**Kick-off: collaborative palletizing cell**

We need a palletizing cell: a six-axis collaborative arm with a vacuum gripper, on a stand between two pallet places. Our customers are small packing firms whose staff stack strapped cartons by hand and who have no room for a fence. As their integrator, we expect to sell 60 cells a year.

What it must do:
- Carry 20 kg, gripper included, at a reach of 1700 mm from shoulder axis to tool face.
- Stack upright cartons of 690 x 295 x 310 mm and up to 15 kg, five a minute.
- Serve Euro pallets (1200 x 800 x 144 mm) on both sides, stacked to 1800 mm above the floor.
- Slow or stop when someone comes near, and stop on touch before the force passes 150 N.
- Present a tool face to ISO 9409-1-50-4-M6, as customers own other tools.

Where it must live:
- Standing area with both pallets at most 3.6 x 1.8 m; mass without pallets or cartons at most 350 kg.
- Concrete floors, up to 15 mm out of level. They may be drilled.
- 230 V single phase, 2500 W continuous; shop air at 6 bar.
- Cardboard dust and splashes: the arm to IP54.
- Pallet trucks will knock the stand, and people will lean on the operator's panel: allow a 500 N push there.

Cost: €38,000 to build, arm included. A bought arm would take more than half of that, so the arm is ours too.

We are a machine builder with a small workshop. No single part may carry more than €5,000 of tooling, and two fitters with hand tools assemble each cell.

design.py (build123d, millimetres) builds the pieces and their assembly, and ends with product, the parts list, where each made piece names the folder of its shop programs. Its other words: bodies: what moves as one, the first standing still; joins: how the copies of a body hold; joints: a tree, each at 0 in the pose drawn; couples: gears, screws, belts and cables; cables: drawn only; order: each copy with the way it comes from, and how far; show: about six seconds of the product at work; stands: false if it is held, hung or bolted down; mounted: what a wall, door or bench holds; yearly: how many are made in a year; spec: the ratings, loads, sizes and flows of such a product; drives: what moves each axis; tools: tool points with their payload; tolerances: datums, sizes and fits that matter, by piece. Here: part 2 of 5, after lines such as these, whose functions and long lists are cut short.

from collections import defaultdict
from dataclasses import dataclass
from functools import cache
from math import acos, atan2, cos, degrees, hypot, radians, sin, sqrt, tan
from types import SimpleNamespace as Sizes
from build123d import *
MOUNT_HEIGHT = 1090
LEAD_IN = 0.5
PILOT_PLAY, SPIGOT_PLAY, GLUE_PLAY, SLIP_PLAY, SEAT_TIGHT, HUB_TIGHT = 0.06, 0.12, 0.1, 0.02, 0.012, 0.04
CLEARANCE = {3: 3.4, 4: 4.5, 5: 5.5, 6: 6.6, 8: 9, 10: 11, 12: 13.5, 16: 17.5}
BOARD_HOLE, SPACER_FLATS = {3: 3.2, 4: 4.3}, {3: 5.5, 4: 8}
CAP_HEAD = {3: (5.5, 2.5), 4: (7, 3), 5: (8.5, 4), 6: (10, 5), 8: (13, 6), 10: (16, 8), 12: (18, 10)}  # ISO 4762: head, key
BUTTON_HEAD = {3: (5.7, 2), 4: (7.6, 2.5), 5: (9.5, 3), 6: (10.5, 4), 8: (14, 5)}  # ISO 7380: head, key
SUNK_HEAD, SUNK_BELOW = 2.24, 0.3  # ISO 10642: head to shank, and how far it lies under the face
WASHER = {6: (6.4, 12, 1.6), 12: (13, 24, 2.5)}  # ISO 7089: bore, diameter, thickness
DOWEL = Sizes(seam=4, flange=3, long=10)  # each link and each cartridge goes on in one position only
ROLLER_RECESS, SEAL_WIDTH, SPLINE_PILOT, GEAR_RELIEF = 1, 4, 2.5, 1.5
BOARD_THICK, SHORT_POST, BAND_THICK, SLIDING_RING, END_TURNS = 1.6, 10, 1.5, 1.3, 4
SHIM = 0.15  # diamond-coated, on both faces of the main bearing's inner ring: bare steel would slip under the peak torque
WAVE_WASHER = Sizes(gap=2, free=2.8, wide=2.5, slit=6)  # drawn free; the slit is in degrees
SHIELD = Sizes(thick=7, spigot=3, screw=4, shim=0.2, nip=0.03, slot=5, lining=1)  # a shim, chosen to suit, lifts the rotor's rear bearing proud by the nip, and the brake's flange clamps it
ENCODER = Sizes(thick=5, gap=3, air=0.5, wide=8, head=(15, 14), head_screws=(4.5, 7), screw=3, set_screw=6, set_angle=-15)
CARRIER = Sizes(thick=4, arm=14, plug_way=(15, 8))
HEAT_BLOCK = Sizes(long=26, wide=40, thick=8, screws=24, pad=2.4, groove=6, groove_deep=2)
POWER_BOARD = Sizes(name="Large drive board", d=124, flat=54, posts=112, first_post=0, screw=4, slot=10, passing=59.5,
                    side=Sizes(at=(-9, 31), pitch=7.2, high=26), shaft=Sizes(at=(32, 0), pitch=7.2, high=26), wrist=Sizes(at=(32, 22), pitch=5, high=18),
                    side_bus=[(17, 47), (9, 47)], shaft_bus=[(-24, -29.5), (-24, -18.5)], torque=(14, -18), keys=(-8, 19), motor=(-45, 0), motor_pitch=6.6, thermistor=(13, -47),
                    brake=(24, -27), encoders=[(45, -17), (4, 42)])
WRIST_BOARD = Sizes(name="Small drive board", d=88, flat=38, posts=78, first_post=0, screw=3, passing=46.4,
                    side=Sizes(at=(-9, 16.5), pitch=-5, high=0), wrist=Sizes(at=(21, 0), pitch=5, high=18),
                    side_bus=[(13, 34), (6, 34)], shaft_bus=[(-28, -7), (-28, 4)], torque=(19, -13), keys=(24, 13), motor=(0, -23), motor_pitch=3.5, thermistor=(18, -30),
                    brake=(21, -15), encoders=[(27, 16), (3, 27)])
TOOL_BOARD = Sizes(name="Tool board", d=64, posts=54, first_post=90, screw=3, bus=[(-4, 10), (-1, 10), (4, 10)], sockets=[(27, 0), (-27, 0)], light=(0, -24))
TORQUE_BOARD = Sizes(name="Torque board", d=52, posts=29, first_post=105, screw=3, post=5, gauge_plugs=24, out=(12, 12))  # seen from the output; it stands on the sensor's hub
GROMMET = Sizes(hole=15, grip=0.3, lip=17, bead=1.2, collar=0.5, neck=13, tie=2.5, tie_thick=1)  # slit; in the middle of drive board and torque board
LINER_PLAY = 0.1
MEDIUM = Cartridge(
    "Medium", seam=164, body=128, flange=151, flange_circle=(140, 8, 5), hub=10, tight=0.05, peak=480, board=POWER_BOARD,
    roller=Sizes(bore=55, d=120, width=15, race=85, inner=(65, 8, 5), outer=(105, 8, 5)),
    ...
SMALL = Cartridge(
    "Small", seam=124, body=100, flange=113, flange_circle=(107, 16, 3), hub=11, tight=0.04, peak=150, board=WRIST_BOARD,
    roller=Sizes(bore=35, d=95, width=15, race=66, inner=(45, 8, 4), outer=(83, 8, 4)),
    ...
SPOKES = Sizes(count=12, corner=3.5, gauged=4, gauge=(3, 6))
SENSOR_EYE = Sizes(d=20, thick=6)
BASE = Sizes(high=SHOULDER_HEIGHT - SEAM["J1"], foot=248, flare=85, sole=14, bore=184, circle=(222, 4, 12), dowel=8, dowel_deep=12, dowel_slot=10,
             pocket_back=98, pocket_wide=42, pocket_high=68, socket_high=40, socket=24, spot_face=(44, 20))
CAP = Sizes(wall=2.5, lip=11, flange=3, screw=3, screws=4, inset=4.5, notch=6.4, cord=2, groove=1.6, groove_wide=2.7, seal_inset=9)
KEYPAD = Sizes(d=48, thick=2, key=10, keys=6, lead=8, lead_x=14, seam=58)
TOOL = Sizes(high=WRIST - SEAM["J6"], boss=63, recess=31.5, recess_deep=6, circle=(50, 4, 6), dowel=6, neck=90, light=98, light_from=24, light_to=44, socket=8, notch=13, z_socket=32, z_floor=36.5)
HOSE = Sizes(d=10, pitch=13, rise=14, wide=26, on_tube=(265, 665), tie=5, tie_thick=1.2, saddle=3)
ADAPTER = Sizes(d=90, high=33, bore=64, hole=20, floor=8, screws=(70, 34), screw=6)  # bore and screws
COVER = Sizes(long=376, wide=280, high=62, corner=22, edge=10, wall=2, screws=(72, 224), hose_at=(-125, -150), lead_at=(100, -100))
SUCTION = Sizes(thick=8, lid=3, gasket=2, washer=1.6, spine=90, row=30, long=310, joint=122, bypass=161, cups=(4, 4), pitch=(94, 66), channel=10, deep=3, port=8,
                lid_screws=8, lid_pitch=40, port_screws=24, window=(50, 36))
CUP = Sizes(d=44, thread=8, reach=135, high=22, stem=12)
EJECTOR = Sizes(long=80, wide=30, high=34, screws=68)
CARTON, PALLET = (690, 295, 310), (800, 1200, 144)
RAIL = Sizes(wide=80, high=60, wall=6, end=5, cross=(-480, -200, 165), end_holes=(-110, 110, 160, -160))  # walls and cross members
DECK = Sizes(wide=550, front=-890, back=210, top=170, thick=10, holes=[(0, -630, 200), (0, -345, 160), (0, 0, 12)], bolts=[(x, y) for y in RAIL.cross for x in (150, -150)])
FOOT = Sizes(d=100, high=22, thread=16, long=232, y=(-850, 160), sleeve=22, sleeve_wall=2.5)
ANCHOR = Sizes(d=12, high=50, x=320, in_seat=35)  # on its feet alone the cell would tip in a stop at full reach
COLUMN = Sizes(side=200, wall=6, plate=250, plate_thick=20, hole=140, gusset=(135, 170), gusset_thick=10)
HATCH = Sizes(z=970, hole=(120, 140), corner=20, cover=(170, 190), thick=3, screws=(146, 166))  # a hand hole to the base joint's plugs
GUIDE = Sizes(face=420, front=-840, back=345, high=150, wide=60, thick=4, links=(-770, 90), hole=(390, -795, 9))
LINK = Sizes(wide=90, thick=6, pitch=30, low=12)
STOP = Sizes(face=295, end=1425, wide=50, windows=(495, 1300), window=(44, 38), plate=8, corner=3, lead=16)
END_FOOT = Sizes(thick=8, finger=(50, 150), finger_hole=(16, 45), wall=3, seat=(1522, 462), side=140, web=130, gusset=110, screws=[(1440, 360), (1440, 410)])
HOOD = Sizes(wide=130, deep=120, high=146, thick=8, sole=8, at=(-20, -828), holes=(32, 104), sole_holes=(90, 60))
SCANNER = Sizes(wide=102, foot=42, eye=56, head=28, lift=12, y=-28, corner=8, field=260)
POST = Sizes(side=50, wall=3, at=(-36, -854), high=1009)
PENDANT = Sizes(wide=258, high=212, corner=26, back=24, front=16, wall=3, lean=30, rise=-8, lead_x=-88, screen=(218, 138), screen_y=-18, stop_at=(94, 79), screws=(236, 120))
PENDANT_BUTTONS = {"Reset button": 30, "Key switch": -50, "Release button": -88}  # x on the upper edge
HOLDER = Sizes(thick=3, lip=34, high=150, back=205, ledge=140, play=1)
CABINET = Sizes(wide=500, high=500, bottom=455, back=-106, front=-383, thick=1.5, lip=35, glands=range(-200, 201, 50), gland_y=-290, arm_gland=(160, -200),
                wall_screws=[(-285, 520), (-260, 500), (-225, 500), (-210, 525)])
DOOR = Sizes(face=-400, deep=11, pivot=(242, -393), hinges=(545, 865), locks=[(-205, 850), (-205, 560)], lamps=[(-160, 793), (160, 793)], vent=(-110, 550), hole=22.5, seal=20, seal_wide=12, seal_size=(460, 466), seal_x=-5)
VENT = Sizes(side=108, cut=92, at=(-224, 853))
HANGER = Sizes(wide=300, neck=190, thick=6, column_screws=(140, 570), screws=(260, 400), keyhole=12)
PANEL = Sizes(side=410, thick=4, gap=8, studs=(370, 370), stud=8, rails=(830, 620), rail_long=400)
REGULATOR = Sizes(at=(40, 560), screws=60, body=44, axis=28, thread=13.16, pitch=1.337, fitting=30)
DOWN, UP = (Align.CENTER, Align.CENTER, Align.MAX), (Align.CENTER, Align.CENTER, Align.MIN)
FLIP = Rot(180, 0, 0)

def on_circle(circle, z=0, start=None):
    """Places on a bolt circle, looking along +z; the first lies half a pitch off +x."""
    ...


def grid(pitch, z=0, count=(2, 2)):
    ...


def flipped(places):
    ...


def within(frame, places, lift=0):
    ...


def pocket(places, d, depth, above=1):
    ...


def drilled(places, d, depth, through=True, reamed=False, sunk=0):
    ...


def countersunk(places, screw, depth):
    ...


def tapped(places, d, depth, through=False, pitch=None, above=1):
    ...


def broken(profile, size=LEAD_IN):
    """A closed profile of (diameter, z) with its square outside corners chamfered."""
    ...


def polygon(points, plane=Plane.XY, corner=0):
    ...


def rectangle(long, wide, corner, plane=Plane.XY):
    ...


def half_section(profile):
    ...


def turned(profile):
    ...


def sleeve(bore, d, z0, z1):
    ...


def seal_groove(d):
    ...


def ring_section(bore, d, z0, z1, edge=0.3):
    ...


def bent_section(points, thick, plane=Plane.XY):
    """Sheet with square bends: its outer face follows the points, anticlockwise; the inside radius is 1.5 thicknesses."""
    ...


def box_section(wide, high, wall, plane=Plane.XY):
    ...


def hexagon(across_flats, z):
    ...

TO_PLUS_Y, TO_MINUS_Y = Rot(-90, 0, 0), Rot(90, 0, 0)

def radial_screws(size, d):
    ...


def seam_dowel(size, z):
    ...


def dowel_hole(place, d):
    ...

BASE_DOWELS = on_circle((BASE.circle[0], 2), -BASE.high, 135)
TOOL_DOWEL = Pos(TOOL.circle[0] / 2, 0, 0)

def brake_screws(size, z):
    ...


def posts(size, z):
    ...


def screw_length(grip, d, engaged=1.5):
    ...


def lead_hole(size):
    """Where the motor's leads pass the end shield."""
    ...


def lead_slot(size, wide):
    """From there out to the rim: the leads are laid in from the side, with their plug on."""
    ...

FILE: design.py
def rotor_shaft_profile(size):
    d, bore = size.ball.bore, size.tube.way
    steps = [(d - 2 + size.tight, size.z_spline - 1), (d + SEAT_TIGHT, size.z_gear + 1), (d + 3, size.z_floor), (d + 8, size.z_floor - 2), (d + 3, size.z_stator - END_TURNS),
             (d + SEAT_TIGHT, size.z_brake + size.ball.width), (d - 2 + size.tight, size.z_brake + 0.3), (d - 3, size.z_ring), (bore, size.z_ring - ENCODER.thick)]
    outside = [point for (step, z0), (_, z1) in zip(steps, steps[1:]) for point in ((step, z0), (step, z1))]
    return broken([(bore, steps[0][1]), *outside, steps[-1]], 0.3)


def make_rotor_shaft(size):
    return turned(rotor_shaft_profile(size))


def output_hub_profile(size):
    pilot, flange, spigot, bore = size.roller.bore - PILOT_PLAY / 2, size.roller.inner[0] + 3 * size.roller.inner[2], size.gear.bore - PILOT_PLAY / 2, size.tube_ball.bore
    return broken([(bore, size.z_roller + 5), (pilot, size.z_roller + 5), (pilot, size.z_roller - SHIM), (flange, size.z_roller - SHIM), (flange, size.z_boss),
                   (spigot, size.z_boss), (spigot, size.z_boss - 4), (bore, size.z_boss - 4)])


def hub_screw(size):
    """Length of the screws that hold the hub in the rear half of the main bearing's threads, and the z of their heads."""
    d, engaged = size.roller.inner[2], size.roller.width // 2
    length = screw_length(engaged, d, 1)
    return length, size.z_roller + engaged - length


def boss_screws(size, z):
    return on_circle(size.gear.boss_circle, z, 0)


def make_output_hub(size):
    screw, z_head = size.roller.inner[2], hub_screw(size)[1]
    with BuildPart() as hub:
        revolve(half_section(output_hub_profile(size)), Axis.Z)
        drilled(flipped(on_circle(size.roller.inner, size.z_boss)), CAP_HEAD[screw][0] + 1, z_head - size.z_boss, through=False)
        drilled(flipped(on_circle(size.roller.inner, z_head)), CLEARANCE[screw], size.z_roller - z_head)
        circle, _, screw = size.gear.boss_circle
        through = circle + screw < size.roller.bore
        tapped(flipped(boss_screws(size, size.z_boss)), screw, size.hub + 5 if through else 1.25 * screw, through)
    return hub.part


def torque_sensor_profile(size):
    sensor, pilot, face, bore = size.sensor, size.roller.bore - PILOT_PLAY / 2, SHIM - ROLLER_RECESS, size.roller.bore - 10
    rim, under = sensor.d - SPIGOT_PLAY, sensor.web - SENSOR_EYE.thick
    inside = [(SENSOR_EYE.d, face - 4)] if bore < TORQUE_BOARD.posts else [(bore, face - 4), (bore, under), (SENSOR_EYE.d, under)]
    return broken([(SENSOR_EYE.d, sensor.web), (sensor.well, sensor.web), (sensor.well, sensor.high), (rim, sensor.high), (rim, 0), (size.roller.race - 3, 0),
                   (size.roller.race - 3, face), (pilot, face), (pilot, face - 4), *inside])


def spoke_radius(size):
    return (size.sensor.hub + size.sensor.d - 2 * size.sensor.rim) / 4


def gauge_places(size):
    """On both flanks of four spokes, next to the hub's fillet, where torque bends them most; at half height, which the overturning moment does not stretch.
    Two opposite spokes make a full bridge. The peak torque gives 620, 400 and 180 microstrain, and the torque board makes 1.25, 0.8 and 0.36 V of that."""
    flank = size.sensor.spoke / 2
    root = sqrt((size.sensor.hub / 2 + SPOKES.corner) ** 2 - (flank + SPOKES.corner) ** 2)
    spokes = on_circle((2 * root + SPOKES.gauge[0], SPOKES.gauged), size.sensor.high / 2, 0)
    return [place * Pos(0, side * flank) * Rot(-90 * side, 0, 0) for place in spokes for side in (1, -1)]


def torque_posts(size):
    return on_circle((TORQUE_BOARD.posts, 3), size.sensor.web, TORQUE_BOARD.first_post)


def sensor_slots(size):
    """The windows between the spokes."""
    sensor = size.sensor
    with BuildSketch() as slots:
        Circle(sensor.d / 2 - sensor.rim)
        Circle(sensor.hub / 2, mode=Mode.SUBTRACT)
        with PolarLocations(spoke_radius(size), SPOKES.count):
            Rectangle(sensor.d / 4, sensor.spoke, mode=Mode.SUBTRACT)
        fillet(slots.vertices(), SPOKES.corner)
    return slots.faces()


def make_torque_sensor(size):
    with BuildPart() as sensor:
        revolve(half_section(torque_sensor_profile(size)), Axis.Z)
        extrude(sensor_slots(size), size.sensor.high, dir=(0, 0, 1), mode=Mode.SUBTRACT)
        drilled(on_circle(size.roller.inner, size.sensor.web), CLEARANCE[size.roller.inner[2]], size.sensor.web + ROLLER_RECESS)
        tapped(radial_screws(size, size.sensor.d - SPIGOT_PLAY), size.sensor.screw, size.sensor.rim, through=True)
        dowel_hole(seam_dowel(size, size.sensor.high), DOWEL.seam)
        blind = size is SMALL
        tapped(torque_posts(size), TORQUE_BOARD.screw, SENSOR_EYE.thick + blind, through=not blind)
    return sensor.part


def cable_tube_profile(size):
    """Pressed into the hub up to a shoulder; a seal runs on its middle, and its rear end slides in a ball bearing."""
    tube, front, journal = size.tube, size.z_roller + 5, size.tube_ball.bore
    seat, end, z_hub, z_end = journal + HUB_TIGHT, journal - SLIP_PLAY / 2, size.z_boss - 4, size.z_carrier + CARRIER.thick + 1
    return broken([(tube.bore, front), (seat, front), (seat, z_hub), (tube.d, z_hub), (tube.d, z_end), (end, z_end), (end, size.z_tube), (tube.bore, size.z_tube)], 0.3)


def make_cable_tube(size):
    return turned(cable_tube_profile(size))


def make_tube_liner(size):
    """Lies in the cable tube, shut in between the two grommets."""
    d, clear = size.tube.bore - LINER_PLAY, GROMMET.bead + 0.3
    return turned(sleeve(d - 2 * size.tube.liner, d, size.z_board + clear, size.z_torque - clear))


def make_harness_grommet(bundle):
    """Snaps into a board from above, and a tie on its neck draws it tight on the cores. Its slit is drawn closed"""
    seat, collar = GROMMET.hole + GROMMET.grip, BOARD_THICK + GROMMET.collar
    return turned([(bundle.bore, -GROMMET.bead), (GROMMET.hole - 0.5, -GROMMET.bead), (GROMMET.lip, -0.3), (GROMMET.lip, 0), (seat, 0), (seat, BOARD_THICK), (GROMMET.lip, BOARD_THICK),
                   (GROMMET.lip, collar), (GROMMET.neck, collar), (GROMMET.neck, collar + GROMMET.tie), (bundle.bore, collar + GROMMET.tie)])


def make_harness_tie():
    bore, collar = GROMMET.neck - GROMMET.grip, BOARD_THICK + GROMMET.collar
    with BuildPart() as tie:
        revolve(half_section(sleeve(bore, bore + 2 * GROMMET.tie_thick, collar, collar + GROMMET.tie)), Axis.Z)
    return tie.part


HEAD_SCREWS = within(Pos(ENCODER.head_screws[0], 0), grid((0, ENCODER.head_screws[1]), 0, (1, 2)))
ON_HEAT_BLOCK = Pos(*POWER_BOARD.motor) * FLIP
HEAT_BLOCK_SCREWS = grid((0, HEAT_BLOCK.screws), 0, (1, 2))


def head_places(size):
    """On the carrier: the rotor's read head in front, the output's behind."""
    return [Pos(size.ring / 2, 0, CARRIER.thick), Rot(0, 0, 240) * Pos(size.ring / 2, 0, 0) * FLIP]


def carrier_outline(size):
    with BuildSketch() as outline:
        Circle(size.tube_ball.d / 2 + 5)
        with PolarLocations(size.board.posts / 4, 3):
            SlotCenterToCenter(size.board.posts / 2, CARRIER.arm)
        if size.board is POWER_BOARD:
            x, y, _ = posts(size, 0)[1].position
            Polygon((0, 0), (2 * x, 2 * y), (-size.board.d, 0), (2 * x, -2 * y), align=None)
        else:
            with Locations((size.board.motor[0], -size.board.motor[1])):
                RectangleRounded(*CARRIER.plug_way, 1, mode=Mode.SUBTRACT)
        Circle(size.board.d / 2, mode=Mode.INTERSECT)
    return outline.sketch


def make_carrier(size):
    """Holds the cable tube's bearing and both read heads; under the large board it leads the bridge's heat to the posts."""
    with BuildPart() as carrier:
        extrude(carrier_outline(size), CARRIER.thick)
        pocket([FLIP], size.carrier_seat, CARRIER.thick)
        drilled(posts(size, CARRIER.thick), CLEARANCE[size.board.screw], CARRIER.thick)
        for head in head_places(size):
            tapped(within(head, HEAD_SCREWS), ENCODER.screw, CARRIER.thick, through=True)
        if size.board is POWER_BOARD:
            drilled(within(ON_HEAT_BLOCK, HEAT_BLOCK_SCREWS), CLEARANCE[3], CARRIER.thick)
    return carrier.part


def heat_block_outline():
    return rectangle(HEAT_BLOCK.long, HEAT_BLOCK.wide, 3)


def make_heat_block():
    """A land under each row of transistors; the groove between them clears the motor plug's pins."""
    with BuildPart() as block:
        extrude(heat_block_outline(), HEAT_BLOCK.thick)
        with Locations((0, 0, HEAT_BLOCK.thick)):
            Box(HEAT_BLOCK.long, HEAT_BLOCK.groove, HEAT_BLOCK.groove_deep, align=DOWN, mode=Mode.SUBTRACT)
        tapped(flipped(HEAT_BLOCK_SCREWS), 3, HEAT_BLOCK.thick, through=True)
    return block.part


def board_outline(board):
    with BuildSketch() as outline:
        Circle(board.d / 2)
        if board is not TOOL_BOARD:
            Circle(GROMMET.hole / 2, mode=Mode.SUBTRACT)
        if board in (POWER_BOARD, WRIST_BOARD):
            with Locations((0, board.flat)):
                Rectangle(board.d, board.d, align=(Align.CENTER, Align.MIN), mode=Mode.SUBTRACT)
        if board is POWER_BOARD:
            with Locations((0, -board.d / 2)):
                SlotCenterToCenter(board.d - 2 * lead_hole(MEDIUM).position.Y, board.slot, rotation=90, mode=Mode.SUBTRACT)
    return outline.sketch


def board_screws(board):
    return on_circle((board.posts, 3), BOARD_THICK, board.first_post)


def make_board(board):
    with BuildPart() as laminate:
        extrude(board_outline(board), BOARD_THICK)
        pocket(board_screws(board), BOARD_HOLE[board.screw], BOARD_THICK)
    return laminate.part


def make_ring(bore, d, z0, z1):
    with BuildPart() as ring:
        revolve(ring_section(bore, d, z0, z1), Axis.Z)
    return ring.part


def make_roller_ring(size, outer):
    roller = size.roller
    bore, d, circle = (roller.race + 0.2, roller.d - 0.02, roller.outer) if outer else (roller.bore, roller.race, roller.inner)
    with BuildPart() as ring:
        revolve(ring_section(bore, d, size.z_roller, -ROLLER_RECESS, LEAD_IN), Axis.Z)
        pocket(on_circle(circle, 0), CLEARANCE[circle[2]] if outer else circle[2], roller.width + 2)
        if outer:
            pocket(on_circle(circle, -ROLLER_RECESS), CAP_HEAD[circle[2]][0] + 1, circle[2] + 0.4)
    return ring.part


def make_friction_shim(size):
    circle = size.roller.inner
    with BuildPart() as shim:
        revolve(half_section(sleeve(size.roller.bore + 1, circle[0] + 3 * circle[2], 0, SHIM)), Axis.Z)
        pocket(on_circle(circle, SHIM), CLEARANCE[circle[2]], 1)
    return shim.part


def make_wave_washer(size):
    """Presses the front bearing's sliding outer ring, and so preloads both rotor bearings. The lengths in that chain take a third off its squeeze at worst."""
    spring, radius = size.spring, (size.ball.d - 1 - WAVE_WASHER.wide) / 2
    swing, steps = (WAVE_WASHER.free - spring.thick) / 2, 12 * spring.waves
    with BuildPart() as washer:
        for k in range(steps + 1):
            angle = WAVE_WASHER.slit / 2 + (360 - WAVE_WASHER.slit) * k / steps
            with BuildSketch(Plane(Rot(0, 0, angle) * Pos(radius, 0, swing * sin(radians(spring.waves * angle))) * TO_PLUS_Y)):
                Rectangle(WAVE_WASHER.wide, spring.thick)
        loft()
    return washer.part


def make_bearing_shim(size):
    return turned(sleeve(size.ball.d - 4, size.ball.d - 0.2, 0, SHIELD.shim))


def make_circular_spline(size):
    with BuildPart() as ring:
        revolve(ring_section(size.gear.pitch + 0.4, size.gear.d - 0.02, size.z_gear, size.z_spline, LEAD_IN), Axis.Z)
        pocket(on_circle(size.gear.circle, size.z_spline), CLEARANCE[size.gear.circle[2]], size.gear.width)
    return ring.part


def make_flexspline(size):
    gear, top = size.gear, size.z_boss
    inside, skin, low = gear.pitch - 2 * gear.wall, top - 2, top - gear.boss_thick
    with BuildPart() as cup:
        revolve(half_section([(gear.bore + 1, top), (gear.boss, top), (gear.boss, skin), (gear.pitch - 3, skin), (gear.pitch, skin - 1.5), (gear.pitch, size.z_gear + 0.5),
                              (inside, size.z_gear + 0.5), (inside, skin - 2), (inside - 2, skin - 1), (gear.boss, skin - 1), (gear.boss, low), (gear.bore, low), (gear.bore, top - 0.5)]), Axis.Z)
        pocket(boss_screws(size, top), CLEARANCE[gear.boss_circle[2]], gear.boss_thick)
    return cup.part


def make_wave_generator(size):
    d, bore, front, rear = size.gear.pitch - 2 * size.gear.wall - 0.4, size.ball.bore - 2, size.z_spline - 1, size.z_gear + 1
    with BuildPart() as plug:
        revolve(ring_section(bore, d, rear, front), Axis.Z)
        revolve(ring_section(size.tube.seal, bore + 12, front, front + SEAL_WIDTH), Axis.Z)
        revolve(ring_section(bore + 14, 0.72 * d, (front + rear) / 2, front + 1), Axis.Z, mode=Mode.SUBTRACT)
        revolve(ring_section(0.8 * d, 0.94 * d, front - 1.5, front + 1), Axis.Z, mode=Mode.SUBTRACT)
    return plug.part


def make_stator(size):
    motor, front = size.motor, size.z_stator
    with BuildPart() as stator:
        revolve(ring_section(motor.bore, motor.d - GLUE_PLAY, front - motor.length + END_TURNS, front - END_TURNS), Axis.Z)
        revolve(ring_section(motor.bore + 3, motor.d - 6, front - motor.length, front, 2), Axis.Z)
    return stator.part


def make_magnet_rotor(size):
    return make_ring(size.ball.bore + 3 + GLUE_PLAY, size.motor.bore - 1.2, size.z_stator - size.motor.length + END_TURNS, size.z_stator - END_TURNS)


def make_ball_ring(ball, outer):
    land, play = ball.bore + 0.3 * (ball.d - ball.bore), 0 if outer else 0.02
    half = ball.width / 7 + play
    row = half_section(sleeve(land - 1 - 2 * play, land + 1, ball.width / 2 - half, ball.width / 2 + half))
    with BuildPart() as ring:
        add(make_ring(land + 0.1, ball.d, 0, ball.width) if outer else make_ring(ball.bore, land, 0, ball.width))
        revolve(row, Axis.Z, mode=Mode.ADD if outer else Mode.SUBTRACT)
    return ring.part


def make_shaft_seal(bore, seat):
    """Open toward the grease at z = 0."""
    d, rear = seat + 0.04, -SEAL_WIDTH
    return turned(broken([(bore, -1), (bore + 2, -1), (bore + 2, rear + 1.2), (d - 2.4, rear + 1.2), (d - 2.4, 0), (d, 0), (d, rear), (bore, rear)], 0.3))


def make_brake_body(size):
    brake, front = size.brake, size.z_brake
    with BuildPart() as body:
        revolve(ring_section(size.ball.d - 5, brake.d, front - brake.width, front), Axis.Z)
        pocket([Pos(0, 0, front - 1.7)], brake.d - 23, 4.6, above=0)
        pocket(brake_screws(size, front), CLEARANCE[3], brake.width)
        extrude(lead_slot(size, 7), -brake.width, mode=Mode.SUBTRACT)
    return body.part


def make_brake_disc(size):
    """Its hub is pressed on against the rear bearing's inner ring."""
    bore, hub, d, front = size.ball.bore - 2, size.ball.bore + 3, size.brake.d - 24, size.z_brake
    return turned(broken([(bore, front), (hub, front), (hub, front - 2), (d, front - 2), (d, front - 6), (bore, front - 6)], 0.3))


def ring_seat(size, output):
    """Diameter and rear z of an encoder ring's seat."""
    return (size.tube_ball.bore - SLIP_PLAY / 2, size.z_tube) if output else (size.ball.bore - 3, size.z_ring - ENCODER.thick)


def ring_screw(size, output, radius):
    return Rot(0, 0, ENCODER.set_angle) * Pos(radius, 0, ring_seat(size, output)[1] + ENCODER.thick / 2) * Rot(0, 90, 0)


def make_encoder_ring(size, output):
    """The rotor's sits against a shoulder; the output's has a collar that meets the tube's bearing and sets the air gap."""
    seat, z = ring_seat(size, output)
    bore, front, collar = seat + SLIP_PLAY / 2, z + ENCODER.thick, seat + 1.8
    ahead = [(collar, front), (collar, front + ENCODER.gap), (bore, front + ENCODER.gap)] if output else [(bore, front)]
    with BuildPart() as ring:
        revolve(half_section(broken([(bore, z), (size.ring, z), (size.ring, front), *ahead], 0.2)), Axis.Z)
        pocket([ring_screw(size, output, size.ring / 2)], ENCODER.screw, (size.ring - seat) / 2 + 1)
    return ring.part


def make_encoder_head():
    """The ring's rim passes over x = 0."""
    with BuildPart() as head:
        extrude(rectangle(*ENCODER.head, 1, Plane(Pos(0.5, 0))), BOARD_THICK)
        with Locations((-ENCODER.wide / 2, 0)):
            Box(5, 10, ENCODER.gap - ENCODER.air, align=UP)
        pocket(flipped(HEAD_SCREWS), BOARD_HOLE[ENCODER.screw], BOARD_THICK)
    return head.part


def make_strain_gauge():
    with BuildPart() as gauge:
        extrude(rectangle(*SPOKES.gauge, 0.5), 1)
    return gauge.part


# ================================================================ Standard parts
def make_screw(kind, d, length):
    tip = [(0, -length), (0.8 * d, -length), (d, 0.1 * d - length)]
    if kind == "ISO4762":
        (head, key), top = CAP_HEAD[d], d
        crown = [(d, 0), (head, 0), (head, 0.9 * d), (head - 0.2 * d, top)]
    elif kind == "ISO7380":
        (head, key), top = BUTTON_HEAD[d], 0.55 * d
        crown = [(d, 0), (head, 0), (head, 0.08 * d), (0.85 * head, 0.3 * d), (1.25 * key, top)]
    elif kind == "ISO4026":
        key, top, crown = d / 2, 0, [(d, 0)]
    else:
        head, key, top = SUNK_HEAD * d, BUTTON_HEAD[d][1], 0
        crown = [(d, (d - head) / 2), (head, top)]
    with BuildPart() as screw:
        revolve(half_section([*tip, *crown, (0, top)]), Axis.Z)
        extrude(hexagon(key, top), -0.45 * d, mode=Mode.SUBTRACT)
    return screw.part


def make_tapping_screw():
    with BuildPart() as screw:
        revolve(half_section([(0, -13), (0.6, -13), (2.9, -10.7), (2.9, 0), (5.5, 0), (5.5, 1.4), (3.6, 2.4), (0, 2.4)]), Axis.Z)
        with Locations(Pos(0, 0, 2.4), Pos(0, 0, 2.4) * Rot(0, 0, 90)):
            Box(3, 0.7, 1.3, align=DOWN, mode=Mode.SUBTRACT)
    return screw.part


def make_nut(d, flats, high):
    with BuildPart() as nut:
        extrude(hexagon(flats, 0), high)
        revolve(ring_section(d, 1.16 * flats, 0, high, 0.1 * high), Axis.Z, mode=Mode.INTERSECT)
    return nut.part


def make_spacer(d, length, stud):
    with BuildPart() as spacer:
        extrude(hexagon(SPACER_FLATS[d], 0), length)
        Cylinder(d / 2, stud, align=DOWN)
        pocket([Pos(0, 0, length)], d, min(6, length - 1))
    return spacer.part


def make_washer(d):
    bore, outside, thick = WASHER[d]
    return make_ring(bore, outside, 0, thick)


def make_dowel(d, length):
    return turned(broken([(0, 0), (d, 0), (d, length), (0, length)], 0.1 * d))


def o_ring_bore(cap):
    return cap.d - 2 * CAP.seal_inset - CAP.cord


def make_o_ring(bore, cord=CAP.cord):
    with BuildPart() as ring:
        Torus((bore + cord) / 2, cord / 2)
    return ring.part


def make_fitting(thread, stud, flats, d, high, bore=0):
    """A gland or socket: its thread points down from z = 0."""
    with BuildPart() as fitting:
        revolve(half_section(broken([(bore, -stud), (thread, -stud), (thread, 0), (d, 0), (d, high), (bore, high)])), Axis.Z)
        extrude(hexagon(flats, 0), 3.5)
        pocket([Pos(0, 0, high)], bore or 0.6 * d, high + stud if bore else 4)
    return fitting.part


def make_grommet(wall):
    d = STOP.lead
    return turned([(d - 3, -wall), (d + 0.6, -wall), (d + 0.6, 0), (d + 5, 0), (d + 4, 2), (d - 3, 2)])


def make_keypad():
    with BuildPart() as pad:
        revolve(half_section(broken([(0, 0), (KEYPAD.d, 0), (KEYPAD.d, KEYPAD.thick), (0, KEYPAD.thick)])), Axis.Z)
        with Locations(*on_circle((KEYPAD.d - 1.7 * KEYPAD.key, KEYPAD.keys), KEYPAD.thick)):
            Cylinder(KEYPAD.key / 2, 1, align=UP)
    return pad.part


# ================================================================ Gripper
CUPS = grid(SUCTION.pitch, 0, SUCTION.cups)
CUP_ROWS = sorted({place.position.Y for place in CUPS})
EJECTORS = [Pos(0, side * SUCTION.pitch[1], 0) for side in (-1, 1)]
EJECTOR_SCREWS = [place * Pos(side * EJECTOR.screws / 2, 0, 0) for place in EJECTORS for side in (-1, 1)]
# The thin lid presses its gasket only near a screw: a row runs along each bank of a channel, and a pair flanks each ejector's port
LID_SCREWS = [Pos(0, y) * screw for y in CUP_ROWS for screw in grid((SUCTION.lid_pitch, 2 * SUCTION.channel), 0, (SUCTION.lid_screws, 2))]
LID_SCREWS += [place * screw for place in EJECTORS for screw in grid((SUCTION.port_screws, 0), 0, (2, 1))]
LID_SCREWS += [Pos(SUCTION.joint, 0) * screw for screw in grid((2 * SUCTION.channel, 0), 0, (2, 1))]
LID_SCREWS += [Pos(SUCTION.bypass, 0) * screw for screw in grid((2 * SUCTION.channel, (CUP_ROWS[-1] + SUCTION.channel) / 3), 0, (2, 7))]
Z_LID, Z_GASKET = ADAPTER.high, ADAPTER.high + SUCTION.lid
Z_PLATE = Z_GASKET + SUCTION.washer
Z_CUPS = Z_PLATE + SUCTION.thick
PORT_SEAL = SUCTION.port + 4


def adapter_profile():
    spigot = TOOL.recess - PILOT_PLAY
    return broken([(ADAPTER.hole, -4), (spigot, -4), (spigot, 0), (ADAPTER.d, 0), (ADAPTER.d, ADAPTER.high), (ADAPTER.bore, ADAPTER.high), (ADAPTER.bore, ADAPTER.floor), (ADAPTER.hole, ADAPTER.floor)])


def make_gripper_adapter():
    with BuildPart() as adapter:
        revolve(half_section(adapter_profile()), Axis.Z)
        drilled(flipped(on_circle(TOOL.circle)), CLEARANCE[TOOL.circle[2]], ADAPTER.floor)
        drilled([TOOL_DOWEL * FLIP], TOOL.dowel, ADAPTER.floor, reamed=True)
        tapped(grid(ADAPTER.screws, ADAPTER.high), ADAPTER.screw, 14)
    return adapter.part


def comb():
    """A spine with a finger for each row of cups. On one side the fingers are joined, for the channels that cross there; the middle window passes a lead."""
    edge, bank, gap = SUCTION.spine / 2, SUCTION.row / 2, SUCTION.pitch[1]
    with BuildSketch() as sketch:
        with Locations((-edge, 0)):
            Rectangle(edge + SUCTION.bypass + bank, COVER.screws[1] + 20, align=(Align.MIN, Align.CENTER))
        with Locations(*[(0, y) for y in CUP_ROWS]):
            Rectangle(SUCTION.long, SUCTION.row)
        fillet(sketch.vertices(), 3)
        for y, x in ((-gap, SUCTION.bypass), (0, SUCTION.joint), (gap, SUCTION.bypass)):
            with Locations(((edge + x - bank) / 2, y)):
                RectangleRounded(x - bank - edge, gap - SUCTION.row, 3, mode=Mode.SUBTRACT)
    return sketch.sketch


def channels():
    """Two vacuum circuits, each even about the middle: the inner two rows of cups, and the outer two, joined round the ends of the inner. A short run leads to each ejector."""
    (inner, outer), end = CUP_ROWS[2:], CUPS[-1].position.X
    runs = [(Pos(0, y), 2 * end) for y in (-inner, inner)] + [(Pos((SUCTION.bypass - end) / 2, y), SUCTION.bypass + end) for y in (-outer, outer)]
    runs += [(Pos(x, 0) * Rot(0, 0, 90), 2 * y) for x, y in ((SUCTION.joint, inner), (SUCTION.bypass, outer))]
    runs += [(place * Pos(0, -SUCTION.pitch[1] / 4) * Rot(0, 0, 90), SUCTION.pitch[1] / 2) for place in EJECTORS]
    return [SlotCenterToCenter(length, SUCTION.channel).wire().moved(place) for place, length in runs]


def make_suction_plate():
    grooves = [Face(wire) for wire in channels()]
    with BuildPart() as plate:
        extrude(comb(), SUCTION.thick)
        for groove in grooves:
            extrude(groove, SUCTION.deep, dir=(0, 0, 1), mode=Mode.SUBTRACT)
        tapped(flipped(CUPS), CUP.thread, SUCTION.thick, through=True)
        drilled(flipped(EJECTORS), SUCTION.port, SUCTION.thick)
        drilled(flipped(grid(ADAPTER.screws)), CLEARANCE[ADAPTER.screw], SUCTION.thick)
        tapped(flipped(EJECTOR_SCREWS + grid(COVER.screws)), 4, SUCTION.thick, through=True)
        tapped(flipped(LID_SCREWS), 3, SUCTION.thick, through=True)
    return plate.part


def make_suction_gasket():
    """Squeezed by a fifth: the adapter's screws clamp through steel washers that lie in it, and a window between them gives the rubber room to bulge."""
    with BuildPart() as gasket:
        extrude(comb(), SUCTION.gasket)
        extrude(rectangle(*SUCTION.window, 3), SUCTION.gasket, mode=Mode.SUBTRACT)
        pocket(flipped(grid(ADAPTER.screws)), 2 * ADAPTER.screw + 0.6, SUCTION.gasket)
        pocket(flipped(grid(COVER.screws)), CLEARANCE[4], SUCTION.gasket)
        pocket(flipped(LID_SCREWS), CLEARANCE[3], SUCTION.gasket)
    return gasket.part


def make_suction_lid():
    with BuildPart() as lid:
        extrude(comb(), SUCTION.lid)
        pocket(flipped(grid(ADAPTER.screws)), CLEARANCE[ADAPTER.screw], SUCTION.lid)
        pocket(flipped(grid(COVER.screws)), CLEARANCE[4], SUCTION.lid)
        countersunk(flipped(LID_SCREWS), 3, SUCTION.lid)
    return lid.part


def make_gripper_cover():
    wall = COVER.wall
    with BuildPart() as room:
        extrude(rectangle(COVER.long - 2 * wall, COVER.wide - 2 * wall, COVER.corner - wall), COVER.high)
        fillet(room.edges().group_by(Axis.Z)[0], COVER.edge - wall)
    with BuildPart() as cover:
        extrude(rectangle(COVER.long, COVER.wide, COVER.corner, Plane.XY.offset(-wall)), COVER.high)
        fillet(cover.edges().group_by(Axis.Z)[0], COVER.edge)
        add(room.part, mode=Mode.SUBTRACT)
        pocket([Pos()], ADAPTER.d + 1, wall)
        pocket(grid(COVER.screws), CLEARANCE[4], wall)
        pocket([Pos(x, 0, 0) for x in COVER.hose_at], HOSE.d + 4, wall)
        pocket([Pos(x, 0, 0) for x in COVER.lead_at], HOSE.d + 2, wall)
    return cover.part


def make_cup_stem():
    length = CUP.reach - Z_CUPS - CUP.high
    with BuildPart() as stem:
        revolve(half_section([(4, -5), (CUP.thread, -5), (CUP.thread, 0), (CUP.stem + 2, 0), (CUP.stem + 2, 34), (CUP.stem - 2, 34),
                              (CUP.stem - 2, length + 6), (CUP.stem, length + 6), (CUP.stem - 3, length + 9), (4, length + 9)]), Axis.Z)
        for z in (0, length - 14):
            extrude(hexagon(CUP.stem + 5, z), 14)
        pocket([Pos(0, 0, length)], 4, length)
    return stem.part


def make_suction_cup():
    d, neck = CUP.d, CUP.stem - 2.4
    return turned([(neck, -CUP.high), (24, -CUP.high), (24, -17), (d - 4, -13), (28, -8), (d, -1), (d, 0), (d - 4, 0), (23, -8), (d - 10, -13), (20, -16), (neck, -16)])


def make_ejector():
    with BuildPart() as ejector:
        extrude(rectangle(EJECTOR.long, EJECTOR.wide, 4), 5)
        extrude(rectangle(EJECTOR.long - 24, EJECTOR.wide, 4), EJECTOR.high)
        with Locations((14, 0, EJECTOR.high)):
            Cylinder(8, 12, align=UP)
        pocket(grid((EJECTOR.screws, 0), 5, (2, 1)), CLEARANCE[4], 5)
        pocket([FLIP], SUCTION.port, 20)
        seal_groove(PORT_SEAL + CAP.cord)
        pocket([Pos(12 - EJECTOR.long / 2, 0, 20) * Rot(0, -90, 0)], HOSE.d, 14)
    return ejector.part


def make_carton():
    long, wide, high = CARTON
    with BuildPart() as carton:
        Box(long - 8, wide - 8, high, align=UP)
        Box(long, wide, 60, align=UP)
    return carton.part


def make_pallet():
    wide, long, high = PALLET
    with BuildPart() as pallet:
        with Locations(*grid((wide / 2 - 50, 0), 0, (3, 1))):
            Box(100, long, 22, align=UP)
        with Locations(*grid((wide / 2 - 50, (long - 145) / 2), 22, (3, 3))):
            Box(100, 145, 78, align=UP)
        with Locations(*grid((0, (long - 145) / 2), 100, (1, 3))):
            Box(wide, 145, 22, align=UP)
        with Locations(*grid(((wide - 128) / 4, 0), high, (5, 1))):
            Box(128, long, 22, align=DOWN)
    return pallet.part


# ================================================================ Deck and column
FACING_X, FACING_FRONT = Rot(0, 90, 0), TO_MINUS_Y
Z_RAIL = DECK.top - DECK.thick - RAIL.high / 2
X_RAIL = (DECK.wide - RAIL.wide) / 2
FEET = [Pos(side * X_RAIL, y, 0) for side in (-1, 1) for y in FOOT.y]
FRONT_HOOD = Pos(*HOOD.at, DECK.top)
BASE_PLACE = Pos(0, 0, MOUNT_HEIGHT + BASE.high) * Rot(0, 0, 225)
Z_CABINET = CABINET.bottom + CABINET.high / 2
ON_COLUMN = Pos(0, -COLUMN.side / 2, Z_CABINET) * FACING_FRONT
REGULATOR_PLACE = Pos(COLUMN.side / 2, *REGULATOR.at) * Rot(0, 0, 90) * FACING_FRONT
ON_HATCH = Pos(0, COLUMN.side / 2, HATCH.z) * TO_PLUS_Y
REGULATOR_SCREWS = grid((REGULATOR.screws, 0), 0, (2, 1))
AIR_PORTS = [Pos(0, 0, REGULATOR.axis) * Rot(0, side * 90, 0) * Pos(0, 0, REGULATOR.body / 2) for side in (-1, 1)]  # G1/4, in and out
LINK_HOLES = (-LINK.pitch, 0, LINK.pitch)
LINK_ROWS = [y + along for y in GUIDE.links for along in LINK_HOLES]


def make_plate(outline, thick, corner=2):
    with BuildPart() as plate:
        extrude(polygon(outline, corner=corner), thick)
    return plate.part


def make_flat(long, wide, thick):
    with BuildPart() as plate:
        extrude(rectangle(long, wide, 1), thick)
    return plate.part


def make_deck_plate():
    with BuildPart() as plate:
        extrude(rectangle(DECK.wide, DECK.back - DECK.front, 4, Plane(Pos(0, (DECK.back + DECK.front) / 2))), DECK.thick)
        top = Pos(0, 0, DECK.thick)
        for x, y, d in DECK.holes:
            pocket([top * Pos(x, y)], d, DECK.thick)
        pocket(within(top, FEET), CLEARANCE[FOOT.thread], DECK.thick)
        tapped(within(top * Pos(*HOOD.at), grid(HOOD.sole_holes)), 6, DECK.thick, through=True)
        drilled([top * Pos(*at) for at in DECK.bolts], CLEARANCE[6], DECK.thick)
    return plate.part


def make_side_rail():
    with BuildPart() as rail:
        extrude(box_section(RAIL.wide, RAIL.high, RAIL.wall, Plane.XZ.offset(RAIL.end - DECK.back)), DECK.back - DECK.front - 2 * RAIL.end)
        drilled([Pos(0, y, RAIL.high / 2) for y in FOOT.y], FOOT.sleeve + 0.25, RAIL.high)
        tapped([Pos(RAIL.wide / 2, y, 0) * FACING_X for y in LINK_ROWS], 6, RAIL.wall, through=True)
    return rail.part

def make_cross_member():
    with BuildPart() as member:
        extrude(box_section(RAIL.wide, RAIL.high, RAIL.wall, Plane.YZ), DECK.wide / 2 - RAIL.wide, both=True)
        tapped(grid((2 * DECK.bolts[0][0], 0), RAIL.high / 2, (2, 1)), 6, RAIL.wall, through=True)
    return member.part


def make_deck_end():
    with BuildPart() as plate:
        add(make_flat(DECK.wide, RAIL.high, RAIL.end))
        pocket([Pos(x, 0, RAIL.end) for x in RAIL.end_holes], 14, RAIL.end)
    return plate.part


def make_foot_sleeve():
    """Keeps a foot's nuts from crushing the rail"""
    return turned(sleeve(FOOT.sleeve - 2 * FOOT.sleeve_wall, FOOT.sleeve, 0, RAIL.high))


def make_floor_anchor():
    d = ANCHOR.d  # drawn from the floor up, without the 85 mm that grip in the concrete
    return turned([(0, 0), (d, 0), (d, ANCHOR.high - 1), (d - 2, ANCHOR.high), (0, ANCHOR.high)])


def make_levelling_foot():
    with BuildPart() as foot:
        revolve(half_section([(0, 0), (FOOT.d, 0), (FOOT.d, 9), (FOOT.d - 8, 13), (34, FOOT.high), (0, FOOT.high)]), Axis.Z)
        pocket([Pos(0, 0, FOOT.high)], FOOT.thread, 10)
    return foot.part


def make_foot_stem():
    with BuildPart() as stem:
        revolve(half_section(broken([(0, FOOT.high - 10), (FOOT.thread, FOOT.high - 10), (FOOT.thread, FOOT.long), (0, FOOT.long)], 1.5)), Axis.Z)
        extrude(hexagon(17, FOOT.high), 10)
    return stem.part


def make_column():
    with BuildPart() as column:
        extrude(box_section(COLUMN.side, COLUMN.side, COLUMN.wall, Plane.XY.offset(DECK.top)), MOUNT_HEIGHT - COLUMN.plate_thick - DECK.top)
        tapped(within(ON_COLUMN, grid(HANGER.column_screws)), 6, COLUMN.wall, through=True)
        tapped(within(REGULATOR_PLACE, REGULATOR_SCREWS), 5, COLUMN.wall, through=True)
        extrude(rectangle(*HATCH.hole, HATCH.corner, Plane(ON_HATCH)), -COLUMN.wall, mode=Mode.SUBTRACT)
        tapped(within(ON_HATCH, grid(HATCH.screws)), 6, COLUMN.wall, through=True)
    return column.part


def make_hatch_cover():
    with BuildPart() as cover:
        extrude(rectangle(*HATCH.cover, 10), HATCH.thick)
        pocket(grid(HATCH.screws, HATCH.thick), CLEARANCE[6], HATCH.thick)
    return cover.part


def make_column_plate():
    with BuildPart() as plate:
        extrude(rectangle(COLUMN.plate, COLUMN.plate, 6), COLUMN.plate_thick)
        pocket([FLIP], COLUMN.hole, COLUMN.plate_thick)
        top = Pos(0, 0, COLUMN.plate_thick - MOUNT_HEIGHT) * BASE_PLACE
        tapped(within(top, on_circle(BASE.circle, -BASE.high, 0)), BASE.circle[2], COLUMN.plate_thick, through=True)
        drilled(within(top, BASE_DOWELS), BASE.dowel, COLUMN.plate_thick, reamed=True)
    return plate.part


def make_gusset():
    long, high = COLUMN.gusset
    return make_plate([(12, 0), (long, 0), (long, 8), (12, high), (0, high), (0, 12)], COLUMN.gusset_thick)


# ================================================================ Pallet guides; z = 0 at half height, so that a piece serves either side
CORNER_SCREWS = {"guide": [Pos(GUIDE.face - 34, GUIDE.back - y) for y in (25, 95)], "stop": [Pos(GUIDE.face + x, STOP.face + 28) for x in (25, 85)]}
STOP_SCREWS = [Pos(GUIDE.face, STOP.face + 28, z) * FACING_X for z in (-45, 45)]
STOP_LEAD = Pos(GUIDE.face, STOP.face + 28, 0) * FACING_X
WINDOWS = [Pos(x, STOP.face + GUIDE.thick, 0) * TO_PLUS_Y for x in STOP.windows]
SENSOR_SCREWS = grid((STOP.window[0] + 20, 0), 0, (2, 1))
SEAT = Pos(*END_FOOT.seat) * Rot(0, 0, 135)


def both_flanges(places):
    return within(Pos(0, 0, GUIDE.high / 2), places) + flipped(within(Pos(0, 0, -GUIDE.high / 2), places))


def make_side_guide():
    inner, half = GUIDE.face - GUIDE.wide, GUIDE.high / 2
    with BuildPart() as guide:
        extrude(bent_section([(inner, -half), (GUIDE.face, -half), (GUIDE.face, half), (inner, half)], GUIDE.thick, Plane.XZ.offset(-GUIDE.back)), GUIDE.back - GUIDE.front)
        drilled(both_flanges(CORNER_SCREWS["guide"]), CLEARANCE[8], GUIDE.thick)
        drilled(both_flanges([Pos(*GUIDE.hole[:2])]), GUIDE.hole[2], GUIDE.thick)
        pocket(STOP_SCREWS, CLEARANCE[8], GUIDE.thick)
        pocket([STOP_LEAD], STOP.lead, GUIDE.thick)
        countersunk([Pos(GUIDE.face, y, 0) * FACING_X for y in LINK_ROWS], 5, GUIDE.thick)
    return guide.part


def make_guide_cap():
    return make_flat(GUIDE.wide, GUIDE.high, GUIDE.thick)


def make_guide_link():
    """Holds the deck down at any height: screwed to the rail through round holes, it rises with it, by up to 18, and is then clamped between its anchor's two nuts."""
    near, far, low = DECK.wide / 2, GUIDE.face - GUIDE.thick, LINK.low
    with BuildPart() as link:
        extrude(bent_section([(near, Z_RAIL + 20), (near, low), (far, low), (far, GUIDE.high / 2 + 20)], LINK.thick, Plane.XZ), LINK.wide / 2, both=True)
        drilled([Pos(near, y, Z_RAIL) * FACING_X * FLIP for y in LINK_HOLES], CLEARANCE[6], LINK.thick)
        pocket([Pos(ANCHOR.x, 0, low + LINK.thick)], CLEARANCE[ANCHOR.d], LINK.thick)
        tapped([Pos(far, y, GUIDE.high / 2) * FACING_X for y in LINK_HOLES], 5, LINK.thick, through=True)
    return link.part


def make_rear_stop():
    back, half, start = STOP.face + STOP.wide, GUIDE.high / 2, GUIDE.face + STOP.plate
    with BuildPart() as stop:
        extrude(bent_section([(back, half), (STOP.face, half), (STOP.face, -half), (back, -half)], GUIDE.thick, Plane.YZ.offset(start)), STOP.end - start)
        for window in WINDOWS:
            extrude(rectangle(*STOP.window, 4, Plane(window)), -GUIDE.thick, mode=Mode.SUBTRACT)
            tapped(flipped(within(window, SENSOR_SCREWS, -GUIDE.thick)), 4, GUIDE.thick, through=True)
        drilled(both_flanges(CORNER_SCREWS["stop"]), CLEARANCE[8], GUIDE.thick)
    return stop.part


def make_stop_plate():
    with BuildPart() as plate:
        add(make_flat(GUIDE.high, STOP.wide, STOP.plate))
        pocket([Pos(0, STOP_LEAD.position.Y - STOP.face - STOP.wide / 2, STOP.plate)], STOP.lead, STOP.plate)
        tapped([Pos(p.position.Z, p.position.Y - STOP.face - STOP.wide / 2, STOP.plate) for p in STOP_SCREWS], 8, STOP.plate, through=True)
    return plate.part


def make_corner_plate():
    x0, x1, y0, y1 = GUIDE.face - GUIDE.wide, GUIDE.face - 10, STOP.face + 8, GUIDE.back
    with BuildPart() as plate:
        add(make_plate([(x0, y1 - 115), (x1, y1 - 115), (x1, y0), (x1 + 115, y0), (x1 + 115, y1), (x0, y1)], STOP.corner, 6))
        pocket(flipped(CORNER_SCREWS["guide"] + CORNER_SCREWS["stop"]), CLEARANCE[8], STOP.corner)
    return plate.part


def make_end_plate():
    """Top and bottom of a stop's end: the finger beside the pallet, and the scanner's seat."""
    (wide, long), half = END_FOOT.finger, END_FOOT.side / 2
    seat = [tuple((SEAT * Pos(x, y)).position)[:2] for x, y in ((-half, -half), (half, -half), (half, half))]
    with BuildPart() as plate:
        add(make_plate([(STOP.end, STOP.face - long), (STOP.end + wide, STOP.face - long), (STOP.end + wide, seat[0][1] - seat[0][0] + STOP.end + wide), *seat[:2], (STOP.end, seat[2][1])], END_FOOT.thick))
        tapped(within(SEAT, grid(HOOD.sole_holes, END_FOOT.thick)), 6, END_FOOT.thick, through=True)
        pocket([SEAT * Pos(ANCHOR.in_seat, 0, END_FOOT.thick)], CLEARANCE[ANCHOR.d], END_FOOT.thick)
        pocket([Pos(STOP.end + wide / 2, STOP.face - long + END_FOOT.finger_hole[1], END_FOOT.thick)], END_FOOT.finger_hole[0], END_FOOT.thick)
        tapped([Pos(*at, END_FOOT.thick) for at in END_FOOT.screws], 6, END_FOOT.thick, through=True)
    return plate.part


def make_stop_gusset():
    x, y = STOP.end, STOP.face + STOP.wide
    return make_plate([(x - END_FOOT.gusset, y), (x, y), (x, y + END_FOOT.gusset), (x - 5, y + END_FOOT.gusset), (x - END_FOOT.gusset, y + 5)], GUIDE.thick, 1)


def make_end_web():
    return make_flat(END_FOOT.web, GUIDE.high - 2 * END_FOOT.thick, END_FOOT.thick)


def make_end_finger():
    with BuildPart() as finger:
        extrude(box_section(*END_FOOT.finger, END_FOOT.wall), GUIDE.high / 2 - END_FOOT.thick, both=True)
    return finger.part


def make_pallet_sensor():
    long, wide = STOP.window
    with BuildPart() as sensor:
        extrude(rectangle(long - 2, wide - 2, 4, Plane.XY.offset(-3)), 28)
        extrude(rectangle(long + 32, wide - 12, 4), 4)
        pocket(flipped(SENSOR_SCREWS), CLEARANCE[4], 4)
    return sensor.part


# ================================================================ Scanner hoods; a scanner looks along -y
HOOD_BACK = Pos(0, HOOD.deep / 2, HOOD.sole + HOOD.high / 2) * TO_PLUS_Y
SCANNER_SCREWS = within(HOOD_BACK, grid(HOOD.holes))
Z_ROOF = HOOD.sole + HOOD.high


def make_scanner_hood():
    """Its cheeks are cut back to the edges of the scanner's field. The neck that is left bears a push of 500 N on the pendant."""
    x, y = HOOD.wide / 2, HOOD.deep / 2
    edge = SCANNER.y + x * tan(radians(SCANNER.field / 2 - 90))
    with BuildPart() as hood:
        extrude(bent_section([(x, -y), (x, y), (-x, y), (-x, -y)], HOOD.thick, Plane.XY.offset(HOOD.sole)), HOOD.high)
        extrude(polygon([(-y - 30, 10), (0, 44), (edge, 58), (edge, 108), (14 - y, 120), (-y - 6, 146), (-y - 30, 146)], Plane.YZ, 14), HOOD.wide, both=True, mode=Mode.SUBTRACT)
        drilled(SCANNER_SCREWS, CLEARANCE[5], HOOD.thick)
        pocket([HOOD_BACK], STOP.lead, HOOD.thick)
    return hood.part


def make_hood_sole():
    with BuildPart() as sole:
        extrude(rectangle(HOOD.wide, HOOD.deep, 3), HOOD.sole)
        drilled(grid(HOOD.sole_holes, HOOD.sole), CLEARANCE[6], HOOD.sole)
    return sole.part


def make_hood_roof():
    with BuildPart() as roof:
        extrude(rectangle(HOOD.wide, HOOD.deep, 3), HOOD.sole)
        extrude(rectangle(30, 36, 4, Plane(Pos(36, 14))), HOOD.sole, mode=Mode.SUBTRACT)
    return roof.part


def make_scanner_body():
    radius, back, high = SCANNER.wide / 2, HOOD.deep / 2 - HOOD.thick, SCANNER.foot + SCANNER.eye + SCANNER.head
    bottom = HOOD.sole + SCANNER.lift
    with BuildPart() as body:
        with BuildSketch(Plane.XY.offset(bottom)):
            with Locations((0, SCANNER.y)):
                Circle(radius)
                Rectangle(SCANNER.wide, back - SCANNER.y, align=(Align.CENTER, Align.MIN))
        extrude(amount=high)
        fillet(body.edges().filter_by(Axis.Z).group_by(Axis.Y)[-1], SCANNER.corner)
        fillet(body.edges().group_by(Axis.Z)[-1], 6)
        nose, top = SCANNER.y - radius, bottom + high
        extrude(polygon([(nose, top - 18), (nose + 28, top), (nose, top)], Plane.YZ), radius, both=True, mode=Mode.SUBTRACT)  # the slope of its display
        with Locations((0, back - 12, bottom + SCANNER.foot)):
            Box(SCANNER.wide, 2 * SCANNER.wide, SCANNER.eye, align=(Align.CENTER, Align.MAX, Align.MIN), mode=Mode.SUBTRACT)
        pocket(SCANNER_SCREWS, 5, HOOD.thick + 9)
    return body.part


def make_scanner_window():
    with BuildPart() as window:
        with Locations((0, SCANNER.y, HOOD.sole + SCANNER.lift + SCANNER.foot)):
            Cone(SCANNER.wide / 2 - 11, SCANNER.wide / 2 - 3, SCANNER.eye, align=UP)
    return window.part


# ================================================================ Pendant; x to the right, y up its face, z toward the operator
Z_POST = DECK.top + Z_ROOF + HOOD.sole
ON_POST = Pos(POST.at[0], POST.at[1], POST.high) * Rot(90 - PENDANT.lean, 0, 0)
PENDANT_PLACE = ON_POST * Pos(0, PENDANT.rise, HOLDER.thick)
PENDANT_GLAND = Pos(PENDANT.lead_x, -PENDANT.high / 2, 16) * TO_MINUS_Y
BUTTON_PLACES = {name: Pos(x, PENDANT.high / 2, 16) * TO_PLUS_Y for name, x in PENDANT_BUTTONS.items()}


def make_post():
    with BuildPart() as post:
        extrude(box_section(POST.side, POST.side, POST.wall, Plane.XY.offset(Z_POST)), POST.high)
        split(bisect_by=Plane(Pos(0, 0, POST.high) * Rot(90 - PENDANT.lean, 0, 0)), keep=Keep.BOTTOM)
    return post.part


def make_pendant_holder():
    thick = HOLDER.thick
    x, y, bend = PENDANT.wide / 2 + HOLDER.play + thick, -PENDANT.high / 2 - thick, 2.5 * thick
    with BuildPart() as holder:
        extrude(bent_section([(-x, HOLDER.lip), (-x, -thick), (x, -thick), (x, HOLDER.lip)], thick, Plane.XZ.offset(-y - HOLDER.high)), HOLDER.high - bend)
        extrude(bent_section([(y, HOLDER.lip + 8), (y, -thick), (0, -thick)], thick, Plane.YZ), HOLDER.ledge / 2, both=True)
        extrude(rectangle(PENDANT.wide - 30, HOLDER.high, 12, Plane(Pos(0, y + HOLDER.back - HOLDER.high / 2))), -thick)  # backs the stop button
    return holder.part


def pendant_shell(deep, edge):
    """Half of the pendant's case, closed at z = 0 and open at the top."""
    wall = PENDANT.wall
    with BuildPart() as room:
        extrude(rectangle(PENDANT.wide - 2 * wall, PENDANT.high - 2 * wall, PENDANT.corner - wall, Plane.XY.offset(wall)), deep)
        fillet(room.edges().group_by(Axis.Z)[0], edge - wall)
        pocket(grid(PENDANT.screws, deep + wall), 9, deep + 1)
    with BuildPart() as shell:
        extrude(rectangle(PENDANT.wide, PENDANT.high, PENDANT.corner), deep)
        fillet(shell.edges().group_by(Axis.Z)[0], edge)
        add(room.part, mode=Mode.SUBTRACT)
    return shell.part


def make_pendant_back():
    with BuildPart() as shell:
        add(pendant_shell(PENDANT.back, 8))
        pocket(flipped(grid(PENDANT.screws)), 6.2, PENDANT.back - 4)
        pocket(flipped(grid(PENDANT.screws)), 3.2, PENDANT.back)
        pocket([PENDANT_GLAND, *BUTTON_PLACES.values()], 12.5, PENDANT.wall + 1)
    return shell.part


def make_pendant_front():
    with BuildPart() as shell:
        add(pendant_shell(PENDANT.front, 6).moved(FLIP))
        extrude(rectangle(PENDANT.screen[0] + 0.6, PENDANT.screen[1] + 0.6, 2, Plane(Pos(0, PENDANT.screen_y))), -PENDANT.wall, mode=Mode.SUBTRACT)
        pocket([Pos(*PENDANT.stop_at)], 16.4, PENDANT.wall)
        pocket(flipped(grid(PENDANT.screws, -PENDANT.front)), 2.3, 11)
    return shell.part


def make_touch_panel():
    with BuildPart() as panel:
        extrude(rectangle(*PENDANT.screen, 2), -PENDANT.wall)
        extrude(rectangle(PENDANT.screen[0] + 6, PENDANT.screen[1] + 12, 2, Plane.XY.offset(-PENDANT.wall)), -18)
    return panel.part


def make_button_head(head, high, neck, deep):
    return turned([(0, -deep), (neck, -deep), (neck, 0), (head, 0), (head, 0.6 * high), (0.85 * head, 0.85 * high), (0.5 * head, high), (0, high)])


def make_guarded_button():
    """Its face lies at the bottom of a collar, where only a fingertip reaches it."""
    with BuildPart() as button:
        add(make_button_head(13, 3, 12, 18))
        revolve(half_section([(12, 0), (18, 0), (18, 9), (15, 9), (15, 1), (12, 1)]), Axis.Z)
    return button.part


def make_key_switch():
    with BuildPart() as switch:
        add(make_button_head(16, 4, 12, 18))
        with Locations((0, 0, 4)):
            Box(6, 1.5, 12, align=DOWN, mode=Mode.SUBTRACT)
    return switch.part


def make_contact_block(neck, wall, deep):
    """Screws onto a button's neck behind a wall of that thickness."""
    with BuildPart() as block:
        extrude(rectangle(neck + 8, neck + 8, 3, Plane.XY.offset(-wall)), -deep - 14)
        pocket([Pos()], neck, deep)
    return block.part


# ================================================================ Cabinet
HALF_CABINET, SHEET = CABINET.wide / 2, CABINET.thick
ON_BACK = Pos(0, CABINET.back - SHEET, Z_CABINET) * FACING_FRONT
ON_PANEL = ON_BACK * Pos(0, 0, PANEL.gap + PANEL.thick)
SIDE_VENT = Pos(HALF_CABINET, *VENT.at) * Rot(0, 0, 90) * FACING_FRONT
WALL_SCREWS = [Pos(HALF_CABINET, *at) * FACING_X for at in CABINET.wall_screws]
GLANDS = [Pos(x, CABINET.gland_y, 0) for x in CABINET.glands]
ARM_GLAND = Pos(*CABINET.arm_gland)
KEYHOLES, LOWER_HOLES = grid(HANGER.screws)[1::2], grid(HANGER.screws)[::2]
RAILS = [Pos(0, z - Z_CABINET, 0) for z in PANEL.rails]
RAIL_SCREWS = grid((PANEL.rail_long - 16, 0), 0, (2, 1))


def on_door(x, z):
    return Pos(x, DOOR.face, z) * FACING_FRONT


def make_cabinet_hanger():
    (_, high), (_, wing) = HANGER.column_screws, HANGER.screws
    with BuildPart() as hanger:
        with BuildSketch() as sketch:
            Rectangle(HANGER.neck, high + 36)
            Rectangle(HANGER.wide, wing + 40)
            Rectangle(HANGER.neck - 20, wing - 60, mode=Mode.SUBTRACT)
            fillet(sketch.vertices(), 8)
        extrude(amount=HANGER.thick)
        pocket(grid(HANGER.column_screws, HANGER.thick), CLEARANCE[6], HANGER.thick)
        tapped(grid(HANGER.screws, HANGER.thick), 6, HANGER.thick, through=True)
    return hanger.part


def make_cabinet_body():
    x, lip, front, back = HALF_CABINET, HALF_CABINET - CABINET.lip, CABINET.front, CABINET.back
    with BuildPart() as body:
        extrude(bent_section([(lip, front), (x, front), (x, back), (-x, back), (-x, front), (-lip, front)], SHEET, Plane.XY.offset(Z_CABINET)), CABINET.high / 2 - SHEET, both=True)
        pocket(within(ON_BACK, LOWER_HOLES), CLEARANCE[6], SHEET)
        with BuildSketch(*[Plane(place) for place in within(ON_BACK, KEYHOLES)]):
            with Locations((0, -HANGER.keyhole)):
                Circle(HANGER.keyhole / 2)
            with Locations((0, -HANGER.keyhole / 2)):
                SlotCenterToCenter(HANGER.keyhole, CLEARANCE[6], rotation=90)
        extrude(amount=-SHEET, mode=Mode.SUBTRACT)
        extrude(rectangle(VENT.cut + 0.4, VENT.cut + 0.4, 1, Plane(SIDE_VENT)), -SHEET, mode=Mode.SUBTRACT)
        pocket(WALL_SCREWS, CLEARANCE[4], SHEET)
    return body.part


def make_cabinet_end(glands):
    """Floor or roof, with a lip for the door's seal."""
    with BuildPart() as end:
        extrude(bent_section([(CABINET.front, CABINET.lip), (CABINET.front, 0), (CABINET.back, 0)], SHEET, Plane.YZ), HALF_CABINET - CABINET.lip - 0.5, both=True)
        with Locations((0, CABINET.back, 0)):
            Box(CABINET.wide, CABINET.back - CABINET.front - 3 * SHEET, SHEET, align=(Align.CENTER, Align.MAX, Align.MIN))
        if glands:
            pocket(flipped(glands), 16.5, SHEET)
            pocket([ARM_GLAND * FLIP], 25.5, SHEET)
    return end.part
